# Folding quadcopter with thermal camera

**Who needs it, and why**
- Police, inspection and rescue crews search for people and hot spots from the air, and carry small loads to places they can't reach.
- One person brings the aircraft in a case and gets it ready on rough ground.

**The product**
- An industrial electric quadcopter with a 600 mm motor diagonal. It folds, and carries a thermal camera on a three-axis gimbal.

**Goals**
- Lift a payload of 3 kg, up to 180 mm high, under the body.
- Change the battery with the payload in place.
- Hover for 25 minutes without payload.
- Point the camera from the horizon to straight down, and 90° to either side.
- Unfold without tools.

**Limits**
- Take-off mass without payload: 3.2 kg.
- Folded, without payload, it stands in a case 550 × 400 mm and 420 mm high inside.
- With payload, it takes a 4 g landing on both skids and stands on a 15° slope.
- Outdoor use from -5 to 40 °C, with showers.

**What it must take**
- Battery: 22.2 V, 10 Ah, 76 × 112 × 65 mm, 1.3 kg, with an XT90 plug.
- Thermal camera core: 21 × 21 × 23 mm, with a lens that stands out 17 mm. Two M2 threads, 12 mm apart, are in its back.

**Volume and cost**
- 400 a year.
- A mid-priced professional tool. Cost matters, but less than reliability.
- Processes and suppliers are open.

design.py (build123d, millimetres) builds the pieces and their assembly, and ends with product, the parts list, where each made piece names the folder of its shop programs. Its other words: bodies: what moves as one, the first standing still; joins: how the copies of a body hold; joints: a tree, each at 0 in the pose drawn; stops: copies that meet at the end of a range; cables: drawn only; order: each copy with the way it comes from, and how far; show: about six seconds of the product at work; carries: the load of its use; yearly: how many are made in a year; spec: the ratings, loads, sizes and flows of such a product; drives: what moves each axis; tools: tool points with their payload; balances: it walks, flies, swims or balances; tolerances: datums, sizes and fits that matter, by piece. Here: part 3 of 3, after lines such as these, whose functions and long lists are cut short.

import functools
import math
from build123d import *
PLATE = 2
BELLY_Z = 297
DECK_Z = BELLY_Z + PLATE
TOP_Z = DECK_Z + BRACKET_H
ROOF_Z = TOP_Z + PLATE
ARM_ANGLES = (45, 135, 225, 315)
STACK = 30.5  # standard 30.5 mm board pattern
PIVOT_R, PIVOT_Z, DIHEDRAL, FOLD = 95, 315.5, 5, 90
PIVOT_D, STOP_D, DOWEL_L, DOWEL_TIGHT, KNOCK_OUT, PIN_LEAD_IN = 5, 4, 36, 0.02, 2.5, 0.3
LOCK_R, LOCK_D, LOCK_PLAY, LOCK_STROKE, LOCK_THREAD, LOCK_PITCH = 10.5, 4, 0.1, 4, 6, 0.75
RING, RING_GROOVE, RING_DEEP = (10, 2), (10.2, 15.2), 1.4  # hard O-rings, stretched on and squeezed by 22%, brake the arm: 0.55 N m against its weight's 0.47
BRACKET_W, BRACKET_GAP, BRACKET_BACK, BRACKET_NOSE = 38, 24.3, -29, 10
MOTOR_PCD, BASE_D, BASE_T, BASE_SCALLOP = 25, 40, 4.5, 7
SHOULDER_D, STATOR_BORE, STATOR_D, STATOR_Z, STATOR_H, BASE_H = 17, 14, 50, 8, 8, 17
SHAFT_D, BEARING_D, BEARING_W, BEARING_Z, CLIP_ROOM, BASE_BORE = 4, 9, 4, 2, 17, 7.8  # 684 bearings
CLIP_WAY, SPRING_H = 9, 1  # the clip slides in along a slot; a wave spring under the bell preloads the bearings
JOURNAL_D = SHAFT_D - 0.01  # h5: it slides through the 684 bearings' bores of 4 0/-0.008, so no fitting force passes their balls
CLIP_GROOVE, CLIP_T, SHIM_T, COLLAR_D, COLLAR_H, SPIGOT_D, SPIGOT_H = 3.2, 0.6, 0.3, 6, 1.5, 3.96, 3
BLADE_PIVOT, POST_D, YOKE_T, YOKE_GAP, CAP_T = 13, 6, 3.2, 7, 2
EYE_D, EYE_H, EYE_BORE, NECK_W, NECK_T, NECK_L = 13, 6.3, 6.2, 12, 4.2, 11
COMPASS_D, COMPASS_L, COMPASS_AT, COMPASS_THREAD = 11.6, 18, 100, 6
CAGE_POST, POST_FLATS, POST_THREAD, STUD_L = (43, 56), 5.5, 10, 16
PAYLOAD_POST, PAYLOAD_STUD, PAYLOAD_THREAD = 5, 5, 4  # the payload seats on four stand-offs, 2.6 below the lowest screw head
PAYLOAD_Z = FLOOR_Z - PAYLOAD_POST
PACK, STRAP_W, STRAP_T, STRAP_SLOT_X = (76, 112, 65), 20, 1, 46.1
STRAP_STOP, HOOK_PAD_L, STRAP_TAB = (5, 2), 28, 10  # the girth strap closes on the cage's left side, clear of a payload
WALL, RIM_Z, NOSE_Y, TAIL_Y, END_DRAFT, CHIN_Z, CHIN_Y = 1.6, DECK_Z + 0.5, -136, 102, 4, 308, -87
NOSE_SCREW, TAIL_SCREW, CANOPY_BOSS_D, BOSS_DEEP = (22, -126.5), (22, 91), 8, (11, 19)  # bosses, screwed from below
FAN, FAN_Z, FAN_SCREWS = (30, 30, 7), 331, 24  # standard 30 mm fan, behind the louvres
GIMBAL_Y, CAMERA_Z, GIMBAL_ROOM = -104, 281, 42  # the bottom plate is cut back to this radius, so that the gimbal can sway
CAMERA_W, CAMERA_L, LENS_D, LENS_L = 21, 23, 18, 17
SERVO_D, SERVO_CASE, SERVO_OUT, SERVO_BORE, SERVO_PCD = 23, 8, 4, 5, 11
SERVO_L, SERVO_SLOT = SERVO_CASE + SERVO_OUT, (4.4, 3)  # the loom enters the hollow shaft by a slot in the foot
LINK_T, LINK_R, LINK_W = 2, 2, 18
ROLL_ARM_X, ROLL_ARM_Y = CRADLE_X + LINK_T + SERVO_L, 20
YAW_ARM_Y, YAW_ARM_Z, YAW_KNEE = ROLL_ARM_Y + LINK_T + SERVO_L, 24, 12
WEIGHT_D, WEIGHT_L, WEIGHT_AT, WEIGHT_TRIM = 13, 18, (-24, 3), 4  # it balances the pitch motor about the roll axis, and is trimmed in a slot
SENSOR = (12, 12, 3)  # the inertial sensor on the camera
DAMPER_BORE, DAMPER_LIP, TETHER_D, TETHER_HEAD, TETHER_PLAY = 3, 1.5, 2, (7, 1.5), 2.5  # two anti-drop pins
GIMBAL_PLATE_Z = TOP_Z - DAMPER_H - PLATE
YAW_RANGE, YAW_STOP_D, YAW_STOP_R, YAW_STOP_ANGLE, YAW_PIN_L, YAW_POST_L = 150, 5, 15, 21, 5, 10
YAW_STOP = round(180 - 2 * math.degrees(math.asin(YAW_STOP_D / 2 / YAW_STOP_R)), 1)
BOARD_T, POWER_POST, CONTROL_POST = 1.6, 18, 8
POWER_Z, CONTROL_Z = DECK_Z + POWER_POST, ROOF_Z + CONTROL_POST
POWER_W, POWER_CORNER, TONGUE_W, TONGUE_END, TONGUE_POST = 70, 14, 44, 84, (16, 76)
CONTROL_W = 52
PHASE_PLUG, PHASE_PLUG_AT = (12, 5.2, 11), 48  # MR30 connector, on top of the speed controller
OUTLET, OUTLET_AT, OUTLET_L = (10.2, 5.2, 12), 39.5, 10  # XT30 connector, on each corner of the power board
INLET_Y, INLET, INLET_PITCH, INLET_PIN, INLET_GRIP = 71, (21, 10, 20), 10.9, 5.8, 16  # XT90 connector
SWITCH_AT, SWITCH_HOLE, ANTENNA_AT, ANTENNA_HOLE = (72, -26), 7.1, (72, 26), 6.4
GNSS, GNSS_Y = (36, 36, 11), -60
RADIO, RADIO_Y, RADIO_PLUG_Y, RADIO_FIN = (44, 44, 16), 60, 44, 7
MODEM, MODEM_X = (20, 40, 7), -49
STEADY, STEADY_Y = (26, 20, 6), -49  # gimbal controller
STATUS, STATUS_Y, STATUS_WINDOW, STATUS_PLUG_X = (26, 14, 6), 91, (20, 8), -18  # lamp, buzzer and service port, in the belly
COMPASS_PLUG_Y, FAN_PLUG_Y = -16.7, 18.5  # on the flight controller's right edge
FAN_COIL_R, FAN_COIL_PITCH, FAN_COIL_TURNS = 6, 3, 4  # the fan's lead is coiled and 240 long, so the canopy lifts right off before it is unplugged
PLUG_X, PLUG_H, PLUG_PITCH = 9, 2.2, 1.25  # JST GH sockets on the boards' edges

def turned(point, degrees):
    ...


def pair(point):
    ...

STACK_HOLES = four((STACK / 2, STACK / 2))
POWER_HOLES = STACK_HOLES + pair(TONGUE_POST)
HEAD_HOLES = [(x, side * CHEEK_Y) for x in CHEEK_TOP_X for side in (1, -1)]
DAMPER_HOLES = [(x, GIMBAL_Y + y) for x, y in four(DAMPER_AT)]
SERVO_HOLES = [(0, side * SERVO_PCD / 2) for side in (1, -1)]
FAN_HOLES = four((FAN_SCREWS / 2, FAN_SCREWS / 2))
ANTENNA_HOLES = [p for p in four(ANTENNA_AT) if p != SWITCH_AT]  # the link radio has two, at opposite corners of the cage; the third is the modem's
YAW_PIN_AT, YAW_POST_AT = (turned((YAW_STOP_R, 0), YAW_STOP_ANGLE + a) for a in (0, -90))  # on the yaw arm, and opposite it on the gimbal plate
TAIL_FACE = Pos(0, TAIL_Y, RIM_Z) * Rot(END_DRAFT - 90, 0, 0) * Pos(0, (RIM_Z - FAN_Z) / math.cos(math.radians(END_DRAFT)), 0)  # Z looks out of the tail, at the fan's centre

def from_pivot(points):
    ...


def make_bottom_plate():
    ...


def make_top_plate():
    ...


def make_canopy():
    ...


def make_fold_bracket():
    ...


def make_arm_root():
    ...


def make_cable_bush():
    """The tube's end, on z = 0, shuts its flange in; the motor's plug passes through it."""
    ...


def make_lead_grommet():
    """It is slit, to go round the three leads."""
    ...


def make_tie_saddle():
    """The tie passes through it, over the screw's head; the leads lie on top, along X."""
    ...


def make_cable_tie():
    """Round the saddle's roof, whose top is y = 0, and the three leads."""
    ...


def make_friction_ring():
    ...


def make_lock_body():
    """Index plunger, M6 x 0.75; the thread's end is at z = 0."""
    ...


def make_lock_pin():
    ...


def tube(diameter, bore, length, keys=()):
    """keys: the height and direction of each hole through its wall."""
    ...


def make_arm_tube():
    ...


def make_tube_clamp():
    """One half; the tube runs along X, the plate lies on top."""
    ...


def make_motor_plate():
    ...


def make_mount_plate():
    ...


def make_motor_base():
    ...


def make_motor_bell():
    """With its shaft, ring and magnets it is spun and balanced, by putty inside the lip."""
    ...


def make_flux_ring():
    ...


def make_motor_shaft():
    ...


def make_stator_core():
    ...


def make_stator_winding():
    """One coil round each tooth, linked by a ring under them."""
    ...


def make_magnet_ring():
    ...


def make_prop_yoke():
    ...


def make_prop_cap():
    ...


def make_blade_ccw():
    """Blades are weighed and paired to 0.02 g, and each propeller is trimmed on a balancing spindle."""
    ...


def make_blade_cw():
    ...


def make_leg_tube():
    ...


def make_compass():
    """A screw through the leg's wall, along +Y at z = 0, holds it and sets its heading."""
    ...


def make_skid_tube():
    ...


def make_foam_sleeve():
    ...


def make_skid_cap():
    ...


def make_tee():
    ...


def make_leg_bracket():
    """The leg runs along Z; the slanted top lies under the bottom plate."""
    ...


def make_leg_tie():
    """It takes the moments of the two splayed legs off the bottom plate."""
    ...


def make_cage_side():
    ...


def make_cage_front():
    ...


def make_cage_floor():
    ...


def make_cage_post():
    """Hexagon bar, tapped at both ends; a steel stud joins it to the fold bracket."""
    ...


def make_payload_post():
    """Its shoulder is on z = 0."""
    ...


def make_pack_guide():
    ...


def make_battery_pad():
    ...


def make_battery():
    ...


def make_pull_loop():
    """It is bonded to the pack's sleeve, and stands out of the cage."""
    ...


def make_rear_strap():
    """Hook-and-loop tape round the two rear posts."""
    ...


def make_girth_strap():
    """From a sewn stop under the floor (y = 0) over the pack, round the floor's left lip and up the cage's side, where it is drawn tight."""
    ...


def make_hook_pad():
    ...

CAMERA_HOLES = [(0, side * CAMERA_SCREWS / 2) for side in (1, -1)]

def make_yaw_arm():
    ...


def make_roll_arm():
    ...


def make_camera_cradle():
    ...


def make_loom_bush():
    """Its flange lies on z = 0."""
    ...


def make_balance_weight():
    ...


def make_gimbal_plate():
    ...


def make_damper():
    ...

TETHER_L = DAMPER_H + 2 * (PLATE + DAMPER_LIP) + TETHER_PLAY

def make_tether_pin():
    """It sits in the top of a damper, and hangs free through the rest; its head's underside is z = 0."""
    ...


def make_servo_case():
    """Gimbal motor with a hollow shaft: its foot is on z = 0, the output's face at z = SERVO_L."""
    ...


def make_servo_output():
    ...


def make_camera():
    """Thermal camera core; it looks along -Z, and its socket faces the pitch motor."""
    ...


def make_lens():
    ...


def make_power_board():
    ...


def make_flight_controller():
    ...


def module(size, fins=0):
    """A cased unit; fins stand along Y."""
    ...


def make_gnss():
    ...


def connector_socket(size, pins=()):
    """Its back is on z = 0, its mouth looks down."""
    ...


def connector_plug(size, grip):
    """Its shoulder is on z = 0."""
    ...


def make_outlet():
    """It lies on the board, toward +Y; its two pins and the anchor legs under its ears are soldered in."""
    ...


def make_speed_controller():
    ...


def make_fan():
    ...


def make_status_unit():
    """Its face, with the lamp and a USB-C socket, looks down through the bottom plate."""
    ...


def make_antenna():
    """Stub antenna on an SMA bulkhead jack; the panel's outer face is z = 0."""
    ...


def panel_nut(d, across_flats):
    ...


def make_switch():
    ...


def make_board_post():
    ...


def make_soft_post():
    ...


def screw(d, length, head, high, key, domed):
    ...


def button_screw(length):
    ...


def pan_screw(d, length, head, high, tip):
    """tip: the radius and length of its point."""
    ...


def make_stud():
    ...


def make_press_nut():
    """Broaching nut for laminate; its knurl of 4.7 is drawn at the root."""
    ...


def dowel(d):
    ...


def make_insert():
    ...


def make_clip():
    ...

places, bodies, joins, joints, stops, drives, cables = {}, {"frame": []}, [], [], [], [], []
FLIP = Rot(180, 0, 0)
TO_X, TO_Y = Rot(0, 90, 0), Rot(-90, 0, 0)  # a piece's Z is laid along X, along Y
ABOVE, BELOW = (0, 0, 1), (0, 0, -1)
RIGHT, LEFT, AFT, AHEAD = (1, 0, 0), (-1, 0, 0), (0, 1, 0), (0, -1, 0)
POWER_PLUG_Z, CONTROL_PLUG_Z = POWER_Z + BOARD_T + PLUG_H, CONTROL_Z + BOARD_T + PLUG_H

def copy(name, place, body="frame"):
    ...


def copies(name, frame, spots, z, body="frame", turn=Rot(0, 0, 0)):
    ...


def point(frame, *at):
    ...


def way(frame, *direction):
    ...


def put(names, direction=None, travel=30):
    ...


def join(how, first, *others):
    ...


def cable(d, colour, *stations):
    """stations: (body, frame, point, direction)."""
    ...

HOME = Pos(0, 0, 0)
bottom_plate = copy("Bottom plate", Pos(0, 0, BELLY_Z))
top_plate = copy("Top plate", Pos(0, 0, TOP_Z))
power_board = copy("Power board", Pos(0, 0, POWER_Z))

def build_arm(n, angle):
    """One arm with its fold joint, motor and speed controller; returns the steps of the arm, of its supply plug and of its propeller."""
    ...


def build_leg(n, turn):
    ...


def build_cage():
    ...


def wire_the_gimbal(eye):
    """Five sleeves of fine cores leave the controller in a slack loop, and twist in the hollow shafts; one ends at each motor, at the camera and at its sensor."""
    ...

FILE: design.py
def build_gimbal():
    eye = Pos(0, GIMBAL_Y, CAMERA_Z)
    upright = eye * Rot(0, 0, 90)  # the yaw arm's X points aft
    level = eye * TO_Y  # the other links' Z points aft
    yaw_foot = upright * Pos(0, 0, GIMBAL_PLATE_Z - CAMERA_Z) * FLIP
    roll_foot = level * Pos(0, 0, YAW_ARM_Y) * FLIP * Rot(0, 0, 90)
    pitch_foot = level * Pos(ROLL_ARM_X, 0, 0) * Rot(0, -90, 0)
    plate = copy("Gimbal plate", Pos(0, GIMBAL_Y, GIMBAL_PLATE_Z))
    dampers = copies("Damper", HOME, DAMPER_HOLES, GIMBAL_PLATE_Z + PLATE)
    for damper in dampers:
        join("snap", damper, plate, top_plate)
    tethers, tether_z = DAMPER_HOLES[::3], ROOF_Z + DAMPER_LIP
    pins, caps = copies("Tether pin", HOME, tethers, tether_z), copies("Tether cap", HOME, tethers, tether_z - TETHER_L - TETHER_HEAD[1])
    for pin, damper, cap in zip(pins, dampers[::3], caps):
        join("press", pin, damper, cap)  # the cap has a barb
    yaw_arm, roll_arm, cradle = copy("Yaw arm", upright, "yaw"), copy("Roll arm", level, "roll"), copy("Camera cradle", level, "pitch")
    camera = [copy("Camera", level, "pitch"), copy("Lens", level, "pitch")]
    camera_screws = copies("Screw M2x5", level, CAMERA_HOLES, CAMERA_L / 2 + LINK_T, "pitch")
    sensor = copy("Camera sensor", eye * Pos(0, 0, CAMERA_W / 2), "pitch")
    join("glue", camera[0], sensor)  # adhesive tape
    weight, weight_screw = (copy(name, level * Pos(*WEIGHT_AT, z), "roll") for name, z in (("Balance weight", ROLL_ARM_Y), ("Screw M3x6", ROLL_ARM_Y + LINK_T)))
    pin_seat, post_seat = upright * Pos(*YAW_PIN_AT, YAW_ARM_Z), Pos(0, GIMBAL_Y, GIMBAL_PLATE_Z) * Pos(*YAW_POST_AT, 0)
    stop_pin, pin_screw = copy("Yaw stop pin", pin_seat * Pos(0, 0, LINK_T), "yaw"), copy("Screw M3x6", pin_seat * FLIP, "yaw")
    stop_post, post_screw = copy("Yaw stop post", post_seat * FLIP), copy("Screw M3x6", post_seat * Pos(0, 0, PLATE))
    stops.extend({"joint": "yaw", "at": end, "between": [stop_pin, stop_post]} for end in (-YAW_STOP, YAW_STOP))
    units = {}
    for name, carrier, link, foot, under, span, sign in (("yaw", "frame", yaw_arm, yaw_foot, PLATE, [-YAW_RANGE, YAW_RANGE], -1), ("roll", "yaw", roll_arm, roll_foot, LINK_T, [-40, 40], 1),
                                                         ("pitch", "roll", cradle, pitch_foot, LINK_T, [-90, 30], 1)):
        output = foot * Rot(0, 0, 90 if name == "roll" else 0)
        unit = [copy("Gimbal motor case", foot, carrier), copy("Gimbal motor output", output, name)]
        case_screws = copies("Screw M2x5", foot, SERVO_HOLES, -under, carrier, FLIP)
        output_screws = copies("Screw M2x5", output, SERVO_HOLES, SERVO_L + LINK_T, name)
        bush = copy("Loom bush", output * Pos(0, 0, SERVO_L + LINK_T), name)
        join("press", link, bush)
        joints.append({"name": name, "type": "hinge", "on": carrier, "moves": name, "at": point(foot, 0, 0, SERVO_CASE), "axis": way(foot, 0, 0, sign), "range": span})
        drives.append({"joint": name, "by": unit, "rated": 0.02, "peak": 0.05, "speed": 120, "brake": False})
        units[name] = unit, case_screws, output_screws, way(foot, *ABOVE), way(foot, *BELOW), put(bush, way(foot, *ABOVE), 6)
    yaw, roll, pitch = units["yaw"], units["roll"], units["pitch"]
    steps = [put(yaw_arm), yaw[5], put(stop_pin, ABOVE), put(pin_screw, BELOW, 12), put(yaw[0], ABOVE), put(yaw[2], BELOW, 12),
             put(roll[0], roll[3], 12), put(roll[1], roll[4]), put(roll_arm, roll[3], 12), put(roll[2], roll[3], 12), roll[5],
             {"group": "camera", "steps": [put(cradle), pitch[5], put(pitch[0], pitch[4]), put(pitch[2], pitch[3], 12), put(camera, AHEAD), put(camera_screws, AFT), put(sensor, ABOVE)]},
             put("@camera", AHEAD, 40), put(pitch[1], pitch[4]), put(weight, AHEAD), put(weight_screw, AFT),
             {"group": "hanger", "steps": [put(plate), put(stop_post, BELOW), put(post_screw, ABOVE)]}, put("@hanger", ABOVE), put(yaw[1], ABOVE), put(dampers, ABOVE)]
    wire_the_gimbal(eye)
    return [{"group": "gimbal", "steps": steps}, put("@gimbal", BELOW, 20), put(pins, ABOVE), put(caps, BELOW, 5)]


def build_lower_deck():
    """What is fixed to the bottom plate; returns the steps before the arms, those after them, and the battery's socket."""
    tie = copy("Leg tie", Pos(0, 0, DECK_Z))
    switch, switch_nut = (copy(name, Pos(*SWITCH_AT, BELLY_Z) * FLIP) for name in ("Arming switch", "Switch nut"))
    antennas, antenna_nuts = copies("Antenna", HOME, ANTENNA_HOLES, BELLY_Z), copies("Antenna nut", HOME, ANTENNA_HOLES, DECK_Z)
    posts = copies("Board post", HOME, POWER_HOLES, DECK_Z)
    under, over = copies("Screw M3x8", HOME, POWER_HOLES, BELLY_Z, turn=FLIP), copies("Screw M3x8", HOME, POWER_HOLES, POWER_Z + BOARD_T)
    inlet = copy("Battery socket", Pos(0, INLET_Y, POWER_Z))
    join("solder", power_board, inlet)
    units = [copy(name, Pos(0, y, DECK_Z)) for name, y in (("Gimbal controller", STEADY_Y), ("Status unit", STATUS_Y))]
    join("glue", bottom_plate, *units)  # adhesive tape
    first = [put(bottom_plate), put(tie, ABOVE), put(switch, ABOVE), put(switch_nut, BELOW), put(posts, ABOVE), put(under, BELOW), put(units, ABOVE)]
    second = [{"group": "power", "steps": [put(power_board), put(inlet, BELOW), put([f"Power outlet-{n}" for n in range(1, 5)], ABOVE)]}, put("@power", ABOVE), put(over, ABOVE)]
    return first, second, [put(antennas, BELOW), put(antenna_nuts, ABOVE)], inlet

def build_upper_deck():
    nuts = copies("Press nut M3", HOME, STACK_HOLES, TOP_Z, turn=FLIP)
    join("press", top_plate, *nuts)
    screws = copies("Screw M3x8", HOME, from_pivot(HEAD_HOLES), ROOF_Z)
    posts = copies("Soft post", HOME, STACK_HOLES, ROOF_Z)
    board = copy("Flight controller", Pos(0, 0, CONTROL_Z))
    board_screws = copies("Screw M3x6", HOME, STACK_HOLES, CONTROL_Z + BOARD_T)
    units = [copy(name, Pos(x, y, ROOF_Z)) for name, x, y in (("GNSS receiver", 0, GNSS_Y), ("Link radio", 0, RADIO_Y), ("LTE modem", MODEM_X, 0))]
    join("glue", top_plate, *units)  # adhesive tape
    canopy = copy("Canopy", HOME)
    bosses = pair(NOSE_SCREW) + pair(TAIL_SCREW)
    inserts, canopy_screws = copies("Insert", HOME, bosses, ROOF_Z, turn=FLIP), copies("Screw M3x6", HOME, bosses, TOP_Z, turn=FLIP)
    join("press", canopy, *inserts)  # knurled, and melted in
    fan, fan_screws = copy("Fan", TAIL_FACE * Pos(0, 0, -WALL)), copies("Tapping screw", TAIL_FACE, FAN_HOLES, 0)
    cover = [put(canopy), put(inserts, BELOW, 45), put(fan, way(TAIL_FACE, *BELOW)), put(fan_screws, way(TAIL_FACE, *ABOVE))]
    deck = [{"group": "deck", "steps": [put(top_plate), put(nuts, BELOW)]}, put("@deck", ABOVE), put(screws, ABOVE), put(posts, ABOVE), put(board, ABOVE), put(board_screws, ABOVE), put(units, ABOVE)]
    return deck, [{"group": "canopy", "steps": cover}, put("@canopy", ABOVE, 70), put(canopy_screws, BELOW, 70)]


def wire_the_decks():
    on_frame = lambda stations: [("frame", HOME, at, to) for at, to in stations]
    lead = lambda d, colour, *stations: cable(d, colour, *on_frame(stations))

    def ribbon(across, colours, *stations):
        """One lead for each pin of a socket."""
        for k, colour in enumerate(colours):
            aside = Vector(across) * PLUG_PITCH * (k - (len(colours) - 1) / 2)
            lead(1, colour, *[(Vector(at) + aside, to) for at, to in stations])
    low, high, edge, steady = POWER_PLUG_Z, CONTROL_PLUG_Z, CONTROL_W / 2, DECK_Z + STEADY[2]
    x = POWER_W / 2
    serial = ("red", "yellow", "green", "black")
    ribbon(AFT, ("red", "red", "black", "black", "black", "blue", "blue", "yellow", *["white"] * 4),
           ((x, 0, low), RIGHT), ((x + (high - low) / 2, 0, (low + high) / 2), ABOVE), ((x, 0, high), LEFT), ((edge, 0, high), LEFT))
    y = STEADY_Y + STEADY[1] / 4  # the gimbal controller's supply and its data
    ribbon(RIGHT, ("orange", "black") * 3, ((0, -x, low), AHEAD), ((0, y, low + x + y), BELOW), ((0, y, steady), BELOW))
    ribbon(RIGHT, serial[1:], ((-PLUG_X, -edge, high), AHEAD), ((-PLUG_X, -edge - 7, high - 7), BELOW), ((-PLUG_X, -edge - 8, TOP_Z), (0, -0.4, -1)), ((-PLUG_X, y, steady), BELOW))
    z = TOP_Z - 2.5
    lead(1.4, "blue", ((PLUG_X, y, steady), ABOVE), ((PLUG_X, y, z - 9), ABOVE), ((PLUG_X, y + 9, z), AFT), ((PLUG_X, 22, z), AFT), ((PLUG_X, RADIO_Y - RADIO[1] / 2, ROOF_Z + 4), AFT))
    x, y, z = TONGUE_W / 2, RADIO_PLUG_Y, ROOF_Z + 7
    ribbon(AFT, ("red", "black"), ((x, y, low), RIGHT), ((x + (z - low) / 2, y, (low + z) / 2), ABOVE), ((RADIO[0] / 2, y, z), LEFT))
    x, r, fan = edge + FAN_COIL_R + 2, FAN_COIL_R, point(TAIL_FACE, FAN[0] / 2 - 1, -8, -WALL - FAN[2])
    quarters = [(turned((0, -r), 90 * k), turned((r, 0), 90 * k), FAN_PLUG_Y + FAN_COIL_PITCH * k / 4) for k in range(4 * FAN_COIL_TURNS + 1)]
    coil = [((x + at[0], y, high + r + at[1]), (to[0], FAN_COIL_PITCH / math.tau, to[1])) for at, to, y in quarters]
    behind = RADIO_Y + RADIO[1] / 2 + 2.3  # between the radio and the canopy's boss
    lead(2, "black", ((edge, FAN_PLUG_Y, high), RIGHT), *coil, ((x + r + 1, quarters[-1][2] + r + 1, high), AFT), ((x + 1, behind - 12, high - 1), (-0.25, 1, 0)),
         ((TAIL_SCREW[0] - 1.5, behind, fan[2]), LEFT), (fan, AFT))
    ribbon(RIGHT, serial, ((PLUG_X, -edge, high), AHEAD), ((PLUG_X, GNSS_Y + GNSS[1] / 2, ROOF_Z + 5), (0, -1, -0.4)))
    ribbon(LEFT, serial[1:], ((0, edge, high), AFT), ((0, RADIO_Y - RADIO[1] / 2, ROOF_Z + 7), (0, 1, -0.4)))
    ribbon(AHEAD, serial, ((-edge, PLUG_X, high), LEFT), ((MODEM_X + 4, PLUG_X, ROOF_Z + MODEM[2]), (-1, 0, -0.8)))
    lead(2, "black", ((STATUS_PLUG_X, edge, high), AFT), ((-27, 37, high - 3), (-0.6, 1, -0.7)), ((-28, 46, TOP_Z), (0, 0.6, -1)), ((-27, 58, low + 1), (0, 1, -0.15)),
         ((-26, 76, POWER_Z - 1), (0.2, 1, -0.6)), ((-8, STATUS_Y - 3, DECK_Z + STATUS[2]), (1, 0.25, -0.4)))
    x, y = SWITCH_AT
    under = POWER_Z - 4.5
    for colour, side in (("yellow", 1), ("black", -1)):  # they cross under the power board
        aside = side * PLUG_PITCH / 2
        lead(1.2, colour, ((x + 2.2 * side, y, BELLY_Z + 19), ABOVE), ((x - 6 + side, y + 5 + side, BELLY_Z + 25), (-1, 1, 0)), ((44, aside - 7, under), (-1, 0.2, 0)),
             ((-POWER_W / 2, aside, under), LEFT), ((-(POWER_W + low - under) / 2, aside, (low + under) / 2), ABOVE), ((-POWER_W / 2, aside, low), RIGHT))
    x, y = ANTENNA_AT
    lead(1.2, "grey", ((RADIO[0] / 2, RADIO_Y - 8, ROOF_Z + 5), RIGHT), ((46, 36, ROOF_Z + 4), (1, -0.6, 0)), ((64, y, ROOF_Z + 3), (1, -0.2, -0.3)), ((x, y, TOP_Z - 8), BELOW), ((x, y, DECK_Z + 5), BELOW))
    lead(1.2, "grey", ((-RADIO[0] / 2, RADIO_Y - 8, ROOF_Z + 5), LEFT), ((-34, 40, ROOF_Z + 3), AHEAD), ((-34, 8 - y, ROOF_Z + 2), AHEAD), ((-42, -y, ROOF_Z + 2), LEFT),
         ((-64, -y, ROOF_Z + 2), (-1, 0, -0.2)), ((-x, -y, TOP_Z - 8), BELOW), ((-x, -y, DECK_Z + 5), BELOW))
    lead(1.2, "grey", ((MODEM_X, MODEM[1] / 2, ROOF_Z + 4), AFT), ((-58, y + 2, ROOF_Z + 4), LEFT), ((-65, y + 1, ROOF_Z + 2.5), (-1, -0.1, -0.5)), ((-x, y, TOP_Z - 8), BELOW), ((-x, y, DECK_Z + 5), BELOW))


lower_first, lower_second, antenna_steps, inlet = build_lower_deck()
arms = [build_arm(n, angle) for n, angle in enumerate(ARM_ANGLES, 1)]
legs = [build_leg(n, turn) for n, turn in ((1, 0), (2, 180))]
cage_steps, battery_plug, battery_steps = build_cage()
join("press", inlet, battery_plug)  # held by its sprung contacts
deck_steps, canopy_steps = build_upper_deck()
gimbal_steps = build_gimbal()
wire_the_decks()
order = [*lower_first, *(s for leg in legs for s in leg[0]), *(s for arm in arms for s in arm[0]), *lower_second, *(arm[1] for arm in arms), *antenna_steps,
         *deck_steps, *gimbal_steps, *cage_steps, *(s for leg in legs for s in leg[1]), *canopy_steps, *battery_steps, *(s for arm in arms for s in arm[2])]


def placed(name, shape):
    return [place * shape for place in places[name]]


if __name__ == "__main__":
    assembly = Compound(children=[
        *placed("Bottom plate", make_bottom_plate()),  # Bottom plate
        *placed("Top plate", make_top_plate()),  # Top plate
        *placed("Canopy", make_canopy()),  # Canopy
        *placed("Fold bracket", make_fold_bracket()),  # Fold bracket
        *placed("Arm root", make_arm_root()),  # Arm root
        *placed("Cable bush", make_cable_bush()),  # Cable bush
        *placed("Lead grommet", make_lead_grommet()),  # Lead grommet
        *placed("Tie saddle", make_tie_saddle()),  # Tie saddle
        *placed("Cable tie", make_cable_tie()),  # Cable tie
        *placed("Friction ring", make_friction_ring()),  # Friction ring
        *placed("Phase plug", connector_plug(PHASE_PLUG, PHASE_PLUG[2])),  # Phase plug
        *placed("Pivot pin", dowel(PIVOT_D)),  # Pivot pin
        *placed("Stop pin", dowel(STOP_D)),  # Stop pin
        *placed("Lock body", make_lock_body()),  # Lock body
        *placed("Lock pin", make_lock_pin()),  # Lock pin
        *placed("Arm tube", make_arm_tube()),  # Arm tube
        *placed("Tube clamp", make_tube_clamp()),  # Tube clamp
        *placed("Motor plate", make_motor_plate()),  # Motor plate
        *placed("Mount plate", make_mount_plate()),  # Mount plate
        *placed("Motor base", make_motor_base()),  # Motor base
        *placed("Stator core", make_stator_core()),  # Stator core
        *placed("Stator winding", make_stator_winding()),  # Stator winding
        *placed("Motor bell", make_motor_bell()),  # Motor bell
        *placed("Flux ring", make_flux_ring()),  # Flux ring
        *placed("Magnet ring", make_magnet_ring()),  # Magnet ring
        *placed("Motor shaft", make_motor_shaft()),  # Motor shaft
        *placed("Bearing outer ring", tube(BEARING_D, 5.7, BEARING_W)),  # Bearing outer ring
        *placed("Bearing inner ring", tube(5.6, SHAFT_D, BEARING_W)),  # Bearing inner ring
        *placed("Shaft shim", tube(5.5, SHAFT_D + 0.1, SHIM_T)),  # Shaft shim
        *placed("Preload spring", tube(5.6, SHAFT_D + 0.1, SPRING_H)),  # Preload spring
        *placed("Shaft clip", make_clip()),  # Shaft clip
        *placed("Prop yoke", make_prop_yoke()),  # Prop yoke
        *placed("Prop cap", make_prop_cap()),  # Prop cap
        *placed("Blade CCW", make_blade_ccw()),  # Blade CCW
        *placed("Blade CW", make_blade_cw()),  # Blade CW
        *placed("Wave washer", tube(12, 6.4, YOKE_GAP - EYE_H)),  # Wave washer
        *placed("Leg bracket", make_leg_bracket()),  # Leg bracket
        *placed("Leg tie", make_leg_tie()),  # Leg tie
        *placed("Leg tube", make_leg_tube()),  # Leg tube
        *placed("Compass", make_compass()),  # Compass
        *placed("Compass screw", button_screw(6)),  # Compass screw
        *placed("Tee", make_tee()),  # Tee
        *placed("Skid tube", make_skid_tube()),  # Skid tube
        *placed("Foam sleeve", make_foam_sleeve()),  # Foam sleeve
        *placed("Skid cap", make_skid_cap()),  # Skid cap
        *placed("Cage side", make_cage_side()),  # Cage side
        *placed("Cage front", make_cage_front()),  # Cage front
        *placed("Cage floor", make_cage_floor()),  # Cage floor
        *placed("Cage post", make_cage_post()),  # Cage post
        *placed("Stud", make_stud()),  # Stud
        *placed("Payload post", make_payload_post()),  # Payload post
        *placed("Pack guide", make_pack_guide()),  # Pack guide
        *placed("Battery pad", make_battery_pad()),  # Battery pad
        *placed("Battery", make_battery()),  # Battery
        *placed("Pull loop", make_pull_loop()),  # Pull loop
        *placed("Girth strap", make_girth_strap()),  # Girth strap
        *placed("Hook pad", make_hook_pad()),  # Hook pad
        *placed("Rear strap", make_rear_strap()),  # Rear strap
        *placed("Battery plug", connector_plug(INLET, INLET_GRIP)),  # Battery plug
        *placed("Battery socket", connector_socket(INLET, pair((INLET_PITCH / 2, 0)))),  # Battery socket
        *placed("Gimbal plate", make_gimbal_plate()),  # Gimbal plate
        *placed("Damper", make_damper()),  # Damper
        *placed("Tether pin", make_tether_pin()),  # Tether pin
        *placed("Tether cap", tube(TETHER_HEAD[0], TETHER_D - 0.04, TETHER_HEAD[1])),  # Tether cap
        *placed("Gimbal motor case", make_servo_case()),  # Gimbal motor case
        *placed("Gimbal motor output", make_servo_output()),  # Gimbal motor output
        *placed("Yaw arm", make_yaw_arm()),  # Yaw arm
        *placed("Yaw stop pin", tube(YAW_STOP_D, 3, YAW_PIN_L)),  # Yaw stop pin
        *placed("Yaw stop post", tube(YAW_STOP_D, 3, YAW_POST_L)),  # Yaw stop post
        *placed("Roll arm", make_roll_arm()),  # Roll arm
        *placed("Camera cradle", make_camera_cradle()),  # Camera cradle
        *placed("Loom bush", make_loom_bush()),  # Loom bush
        *placed("Balance weight", make_balance_weight()),  # Balance weight
        *placed("Camera", make_camera()),  # Camera
        *placed("Lens", make_lens()),  # Lens
        *placed("Camera sensor", module(SENSOR)),  # Camera sensor
        *placed("Power board", make_power_board()),  # Power board
        *placed("Flight controller", make_flight_controller()),  # Flight controller
        *placed("Speed controller", make_speed_controller()),  # Speed controller
        *placed("Power outlet", make_outlet()),  # Power outlet
        *placed("Supply plug", connector_socket(OUTLET)),  # Supply plug
        *placed("GNSS receiver", make_gnss()),  # GNSS receiver
        *placed("Link radio", module(RADIO, 9)),  # Link radio
        *placed("LTE modem", module(MODEM)),  # LTE modem
        *placed("Gimbal controller", module(STEADY)),  # Gimbal controller
        *placed("Status unit", make_status_unit()),  # Status unit
        *placed("Fan", make_fan()),  # Fan
        *placed("Antenna", make_antenna()),  # Antenna
        *placed("Antenna nut", panel_nut(6.3, 8)),  # Antenna nut
        *placed("Switch nut", panel_nut(7, 10)),  # Switch nut
        *placed("Arming switch", make_switch()),  # Arming switch
        *placed("Board post", make_board_post()),  # Board post
        *placed("Soft post", make_soft_post()),  # Soft post
        *placed("Screw M3x6", button_screw(6)),  # Screw M3x6
        *placed("Screw M3x8", button_screw(8)),  # Screw M3x8
        *placed("Screw M3x10", button_screw(10)),  # Screw M3x10
        *placed("Screw M3x12", button_screw(12)),  # Screw M3x12
        *placed("Screw M3x20", button_screw(20)),  # Screw M3x20
        *placed("Screw M3x35", button_screw(35)),  # Screw M3x35
        *placed("Pinch screw", screw(3, 10, 5.5, 3, 2.5, False)),  # Pinch screw
        *placed("Screw M2x5", pan_screw(2, 5, 4, 1.6, (0.75, 0.25))),  # Screw M2x5
        *placed("Tapping screw", pan_screw(2.9, 9.5, 5.5, 2.4, (0.3, 2.3))),  # Tapping screw
        *placed("Press nut M3", make_press_nut()),  # Press nut M3
        *placed("Insert", make_insert()),  # Insert
    ])


def made(name, material, finish, **more):
    return {name: {"folder": name.lower().replace(" ", "_"), "material": material, "finish": finish, **more}}


def thread(d, pitch, start, end, male=False):
    return {"male": male, "d": d, "pitch": pitch, "from": list(start), "to": list(end)}


def each(joint, value):
    return {joint.format(n): value for n in range(1, 5)}


def rotors(count):
    """Neighbours turn opposite ways."""
    return {f"rotor {n}": count * SPIN * (1 if n % 2 else -1) for n in range(1, 5)}


LAMINATE, CARBON, ALLOY, NYLON = "phenolic laminate", "carbon fibre", "aluminium 6061-T6", "PA6-GF30"
ORANGE, BLACK, GRAPHITE, ANODISED = "#f56a14 plastic", "#1c1c1e plastic", "#262628 plastic", "black anodised"
STATOR = "wound stator 5008, 24 slots, 380 rpm/V, 22.2 V 28 A"
SERVO = "gimbal motor 1806, 12 V 0.3 A (0.75 A peak), hollow shaft, with magnetic encoder"
PLUNGER = "spring index plunger M6 x 0.75, hardened pin 4 mm, stroke 4 mm, 6 to 12 N"
CAMERA = "thermal camera core 640 x 512 with 13 mm germanium lens, 5 V 1 W"
BATTERY = "lithium polymer battery 6S 22.2 V 10000 mAh 15C, with protection board, thermistor, 150 A fuse and pull loop"
SPIN = 1440

product = {
    "name": "Folding industrial quadcopter, 600 mm, with thermal camera",
    "yearly": 400,
    "balances": True,
    "pieces": {
        **made("Canopy", "ASA", ORANGE),
        **{k: v for name in ("Bottom plate", "Top plate", "Motor plate", "Mount plate", "Cage side", "Cage front", "Cage floor", "Gimbal plate", "Arm tube") for k, v in made(name, LAMINATE, GRAPHITE).items()},
        **{k: v for name in ("Leg tube", "Skid tube") for k, v in made(name, CARBON, GRAPHITE).items()},
        **{k: v for name in ("Fold bracket", "Arm root", "Motor base", "Prop yoke", "Prop cap", "Leg bracket", "Leg tie", "Cage post") for k, v in made(name, ALLOY, ANODISED).items()},
        **made("Motor bell", ALLOY, "aluminium"),
        **made("Flux ring", "mild steel S235", "zinc steel"),
        **made("Motor shaft", "stainless steel 420", "stainless steel"),
        **{k: v for name in ("Tube clamp", "Blade CCW", "Blade CW", "Tee") for k, v in made(name, NYLON, BLACK).items()},
        **made("Foam sleeve", "foam", "#3a3a3a foam"),
        **made("Pack guide", "acetal (POM)", BLACK),
        **made("Battery pad", "foam", "black foam"),
        **made("Skid cap", "rubber EPDM", "black rubber"),
        **{k: v for name in ("Yaw arm", "Roll arm", "Camera cradle") for k, v in made(name, "aluminium 5052-H32", ANODISED).items()},
        **made("Power board", "FR4", "green plastic"),
        **made("Flight controller", "FR4", "green plastic"),
        "Stator core": {"bought": STATOR, "material": "electrical steel M270-35A", "finish": "#4f6b45 paint", "grams": 44},
        "Stator winding": {"bought": STATOR, "material": "copper", "finish": "copper", "grams": 22},
        "Magnet ring": {"bought": "rotor magnet ring 5008, 28 NdFeB poles", "material": "steel", "finish": "nickel", "grams": 17},
        "Bearing outer ring": {"bought": "BEARING 684"},
        "Bearing inner ring": {"bought": "BEARING 684"},
        "Shaft clip": {"bought": "DIN6799 3.2"},
        "Wave washer": {"bought": "wave spring washer 6.4 x 12 x 0.1, free height 1.2, 20 N at 0.7", "material": "spring steel", "finish": "blackened steel", "grams": 0.1},
        "Shaft shim": {"bought": "brass shim washer 4.1 x 5.5 x 0.3", "material": "brass", "finish": "brass", "grams": 0.03},
        "Preload spring": {"bought": "multi-turn wave spring washer 4.1 x 5.6, free height 2, 12 N at 1", "material": "spring steel", "finish": "blackened steel", "grams": 0.05},
        "Cable bush": {"bought": "flanged nylon bush for a 15 mm hole, 13 long", "material": "PA6", "finish": "black plastic", "grams": 0.8},
        "Lead grommet": {"bought": "slit cable grommet for an 18 mm bore and three 2.6 mm leads", "material": "rubber EPDM", "finish": "black rubber", "grams": 1.4},
        "Tie saddle": {"bought": "cable tie saddle for an M3 screw", "material": "PA6", "finish": "black plastic", "grams": 0.2},
        "Cable tie": {"bought": "cable tie 2.5 x 100, cut short", "material": "PA6", "finish": "black plastic", "grams": 0.15},
        "Friction ring": {"bought": f"ORING {RING[0]}x{RING[1]}"},  # NBR of 90 Shore A, greased
        "Phase plug": {"bought": "MR30 three-pole plug, 30 A", "material": "PA6", "finish": "black plastic", "grams": 1.2},
        "Power outlet": {"bought": "XT30PW-F right-angle connector with anchor legs, female, 20 A (40 A peak)", "material": "PA6", "finish": "yellow plastic", "grams": 1.4},
        "Supply plug": {"bought": "XT30 plug, male, 20 A (40 A peak)", "material": "PA6", "finish": "yellow plastic", "grams": 1},
        "Pivot pin": {"bought": "hardened dowel pin ISO 8734, 5 m6 x 36", "material": "bearing steel 100Cr6", "finish": "steel", "grams": 5.5},
        "Stop pin": {"bought": "ISO2338 4x36"},
        "Lock body": {"bought": PLUNGER, "material": "stainless steel 304", "finish": "blackened steel", "grams": 3.5, "threads": [thread(LOCK_THREAD, LOCK_PITCH, (0, 0, (BRACKET_W - BRACKET_GAP) / 2), (0, 0, 0), True)]},
        "Lock pin": {"bought": PLUNGER, "material": "stainless steel 420", "finish": ORANGE, "grams": 2.5},  # the pin and its plastic knob are one piece
        "Battery": {"bought": BATTERY, "material": "PVC", "finish": "#2f4a8c plastic", "grams": 1300},
        "Pull loop": {"bought": BATTERY, "material": "fabric", "finish": "black fabric", "grams": 1},
        "Girth strap": {"bought": "loop strap 20 x 270 with a sewn stop", "material": "fabric", "finish": "black fabric", "grams": 5},
        "Hook pad": {"bought": f"self-adhesive hook tape {STRAP_W} x {HOOK_PAD_L}", "material": "fabric", "finish": "black fabric", "grams": 0.5},
        "Payload post": {"bought": f"steel hexagon standoff M3 x {PAYLOAD_POST}, male-female", "material": "steel", "finish": "blackened steel", "grams": 1.1,
                         "threads": [thread(3, 0.5, (0, 0, 0), (0, 0, PAYLOAD_STUD), True), thread(3, 0.5, (0, 0, -PAYLOAD_POST), (0, 0, PAYLOAD_THREAD - PAYLOAD_POST))]},
        "Rear strap": {"bought": "hook-and-loop strap 20 x 250", "material": "fabric", "finish": "black fabric", "grams": 4},
        "Battery plug": {"bought": "XT90-S anti-spark plug, female, 90 A (120 A peak)", "material": "PA6", "finish": "yellow plastic", "grams": 8},
        "Battery socket": {"bought": "XT90 connector, male, 90 A (120 A peak)", "material": "PA6", "finish": "yellow plastic", "grams": 7},
        "Damper": {"bought": "gimbal damping ball 11 x 8", "material": "silicone", "finish": "black rubber", "grams": 0.6},
        "Tether pin": {"bought": "anti-drop pin for gimbal damping balls", "material": "PA6", "finish": "black plastic", "grams": 0.15},
        "Tether cap": {"bought": "push-on cap for a 2 mm anti-drop pin", "material": "PA6", "finish": "black plastic", "grams": 0.06},
        "Loom bush": {"bought": "flanged nylon bush for a 5 mm hole, 2 long", "material": "PA6", "finish": "black plastic", "grams": 0.02},
        **{name: {"bought": f"round brass spacer M3, {YAW_STOP_D} x {long}", "material": "brass", "finish": "nickel", "grams": grams, "threads": [thread(3, 0.5, (0, 0, 0), (0, 0, long))]}
           for name, long, grams in (("Yaw stop pin", YAW_PIN_L, 0.6), ("Yaw stop post", YAW_POST_L, 1.2))},
        "Balance weight": {"bought": "gimbal counterweight 20 g, M3", "material": "brass", "finish": "black paint", "grams": 20, "threads": [thread(3, 0.5, (0, 0, 0), (0, 0, -WEIGHT_L / 3))]},
        "Camera sensor": {"bought": "inertial sensor board for gimbals, six axes, 5 V 0.05 W", "material": "FR4", "finish": "black plastic", "grams": 0.7},
        "Gimbal motor case": {"bought": SERVO, "material": "aluminium", "finish": ANODISED, "grams": 12, "threads": [thread(2, 0.4, (x, y, 0), (x, y, 3.5)) for x, y in SERVO_HOLES]},
        "Gimbal motor output": {"bought": SERVO, "material": "aluminium", "finish": ANODISED, "grams": 7, "threads": [thread(2, 0.4, (x, y, SERVO_L), (x, y, SERVO_L - 3.5)) for x, y in SERVO_HOLES]},
        "Camera": {"bought": CAMERA, "material": "aluminium", "finish": "#343436 paint", "grams": 24, "threads": [thread(2, 0.4, (x, y, CAMERA_L / 2), (x, y, CAMERA_L / 2 - 3.5)) for x, y in CAMERA_HOLES]},
        "Lens": {"bought": CAMERA, "material": "glass", "finish": "#5a4658 plastic", "grams": 1.5},
        "Speed controller": {"bought": "brushless speed controller 6S 40 A, with heat spreader and MR30 outlet", "material": "aluminium", "finish": "#30343a paint", "grams": 11},
        "GNSS receiver": {"bought": "GPS and GLONASS receiver, 5 V 0.3 W", "material": "FR4", "finish": "#c9bfa5 plastic", "grams": 16},
        "Compass": {"bought": "three-axis magnetometer, I2C, potted in a round case with its lead, 5 V 0.02 W", "material": "PC", "finish": "black plastic", "grams": 4,
                    "threads": [thread(3, 0.5, (0, COMPASS_D / 2, 0), (0, COMPASS_D / 2 - COMPASS_THREAD, 0))]},
        "Compass screw": {"bought": "nylon button head screw M3 x 6", "material": "PA6", "finish": "black plastic", "grams": 0.1, "threads": [thread(3, 0.5, (0, 0, 0), (0, 0, -6), True)]},
        "Link radio": {"bought": "control and 1080p video link radio with two antenna ports (diversity), 10 km, 12 V 6 W", "material": "aluminium", "finish": "aluminium", "grams": 46},
        "LTE modem": {"bought": "4G modem, 5 V 2 W", "material": "FR4", "finish": "#8a8f96 paint", "grams": 10},
        "Gimbal controller": {"bought": "three-axis gimbal controller, 12 V, drivers of 1.5 A each, 5 V 0.5 A camera outlet", "material": "FR4", "finish": "blue plastic", "grams": 5},
        "Status unit": {"bought": "status lamp with buzzer and USB-C service socket, 5 V 0.5 W", "material": "PC", "finish": "black plastic", "grams": 3},
        "Fan": {"bought": "fan 30 x 30 x 7, 5 V 1 W, IP55, with a coiled lead of 240 mm", "material": "PBT-GF30", "finish": "black plastic", "grams": 7},
        "Antenna": {"bought": "stub antenna on SMA bulkhead jack", "material": "TPE", "finish": "black rubber", "grams": 6, "threads": [thread(6.3, 0.7, (0, 0, PLATE + 5), (0, 0, 0), True)]},
        "Antenna nut": {"bought": "SMA jack nut", "material": "brass", "finish": "brass", "grams": 0.5, "threads": [thread(6.3, 0.7, (0, 0, 2), (0, 0, 0))]},
        "Arming switch": {"bought": "momentary push button, sealed, gold contacts, M7 panel mount, 30 V 0.1 A", "material": "brass", "finish": "red plastic", "grams": 3, "threads": [thread(7, 0.75, (0, 0, -PLATE), (0, 0, 3), True)]},
        "Switch nut": {"bought": "panel nut M7 x 0.75", "material": "brass", "finish": "nickel", "grams": 0.7, "threads": [thread(7, 0.75, (0, 0, 2), (0, 0, 0))]},
        "Board post": {"bought": f"nylon hexagon standoff M3 x {POWER_POST}", "material": "PA6", "finish": "black plastic", "grams": 0.4, "threads": [thread(3, 0.5, (0, 0, POWER_POST), (0, 0, 0))]},
        "Soft post": {"bought": "anti-vibration standoff M3, 7 x 8, male-female", "material": "brass", "finish": "#2b5fd0 rubber", "grams": 1,
                      "threads": [thread(3, 0.5, (0, 0, 0), (0, 0, -5), True), thread(3, 0.5, (0, 0, CONTROL_POST), (0, 0, CONTROL_POST - 5.5))]},
        # every screw carries a nylon locking patch, and studs and plungers go in with threadlocker
        **{f"Screw {size}": {"bought": f"ISO7380 {size}", "finish": "blackened steel"} for size in ("M3x6", "M3x8", "M3x10", "M3x12", "M3x20", "M3x35")},
        "Screw M2x5": {"bought": "ISO7045 M2x5", "finish": "blackened steel"},
        "Pinch screw": {"bought": "ISO4762 M3x10", "finish": "blackened steel"},
        "Tapping screw": {"bought": "TAPPING 2.9x9.5", "finish": "blackened steel"},
        "Stud": {"bought": f"ISO4026 M3x{STUD_L}", "finish": "blackened steel"},
        "Press nut M3": {"bought": "knurled broaching nut M3 for laminate, 4.2 mm hole", "material": "steel", "finish": "blackened steel", "grams": 0.3, "threads": [thread(3, 0.5, (0, 0, -1.5), (0, 0, 1.5))]},
        "Insert": {"bought": "INSERT M3x4"},
    },
    "bodies": bodies,
    "joins": joins,
    "joints": joints,
    "stops": stops,
    "drives": drives,
    "tools": [{"on": "Payload post-1", "at": [0, 0, PAYLOAD_Z], "payload_kg": 3}],
    # Rails: 22.2 V from the 6S pack through the XT90 and the power board's shunt, 15 A in hover, 38 A loaded, 112 A for seconds.
    #   Three step-down converters of 3 A on the power board, each behind a fuse of its own: 5 V (1 A) for the flight controller and what it feeds,
    #   12 V (0.5 A) for the link radio, 12 V (1 A, 2.4 A peak) for the gimbal alone. 3.3 V 0.2 A on the flight controller.
    # Rotors 1 to 4: one 40 A speed controller each, on an XT30 plug with a close pair of 16 AWG leads and a two-core signal plug; the motor's three sleeved leads
    #   run through two grommets in the arm tube, a service loop in the fold joint and a tie on its bracket to an MR30 plug on the controller. They sense back-EMF: no encoder, no brake.
    # Flight controller (inertial sensor, barometer): one loom from the power board with 5 V on two contacts, pack voltage and current,
    #   the four motor signals and the arming button. The processor reads the button and opens the buffer of the motor signals: shut at every
    #   power-up, and deaf to the button in flight. The pilot's stop switch shuts it over the link; unplugging the pack isolates all.
    # 4G modem (0.4 A), and GNSS receiver, compass and status unit together (lamp, buzzer, USB; 0.2 A): data from the flight controller, and 5 V through a current-limit switch each.
    #   The compass stands apart from the receiver, on a four-core lead (5 V, I2C) down the right leg.
    # Fan: 5 V (0.2 A) behind a fuse on the flight controller, where its coiled two-core lead plugs in on the open top deck.
    # Link radio: 12 V from the power board, data from the flight controller. It has two coaxial leads and uses the antenna that the cage doesn't shade; the modem has one.
    # Gimbal controller: 12 V straight from the power board on three pairs of 1 A contacts, data from the flight controller. Its loom passes the hollow shafts
    # to the three motors with their encoders.
    "cables": cables,
    "order": order,
    "show": [
        {"move": {**rotors(1), "yaw": 80, "pitch": -45, "roll": 20}, "seconds": 1.4, "steady": True},
        {"move": {**rotors(2), "yaw": -80, "pitch": -90, "roll": -20}, "seconds": 1.4, "steady": True},
        {"move": {**rotors(3), "yaw": 0, "pitch": 0, "roll": 0}, "seconds": 1.4, "steady": True},
        {"move": {**each("blade {}a", 90), **each("blade {}b", -90), **each("lock {}", LOCK_STROKE)}, "seconds": 0.7},
        {"move": each("fold {}", FOLD), "seconds": 1},
        {"move": each("fold {}", 0), "seconds": 0.8},
        {"move": {**each("blade {}a", 0), **each("blade {}b", 0), **each("lock {}", 0)}, "seconds": 0.5},
    ],
    "tolerances": {"Motor shaft": {"features": [{"at": [JOURNAL_D / 2, 0, BASE_H / 2], "size": "h5", "ra": 0.4}]}},
    "carries": [{"on": [f"Payload post-{n}" for n in range(1, 5)], "newtons": 30}],
    "spec": {"grams": 3530, "volts": 22.2, "mates": [["Motor base-1", f"PCD {MOTOR_PCD}"], ["Flight controller-1", f"holes {STACK}"]],
             "flows": [{"of": "air", "bar": 0, "in": [30, GIMBAL_Y, CHIN_Z + 2], "out": point(TAIL_FACE, 10, 0, -WALL / 2), "bore": 3}]},
}
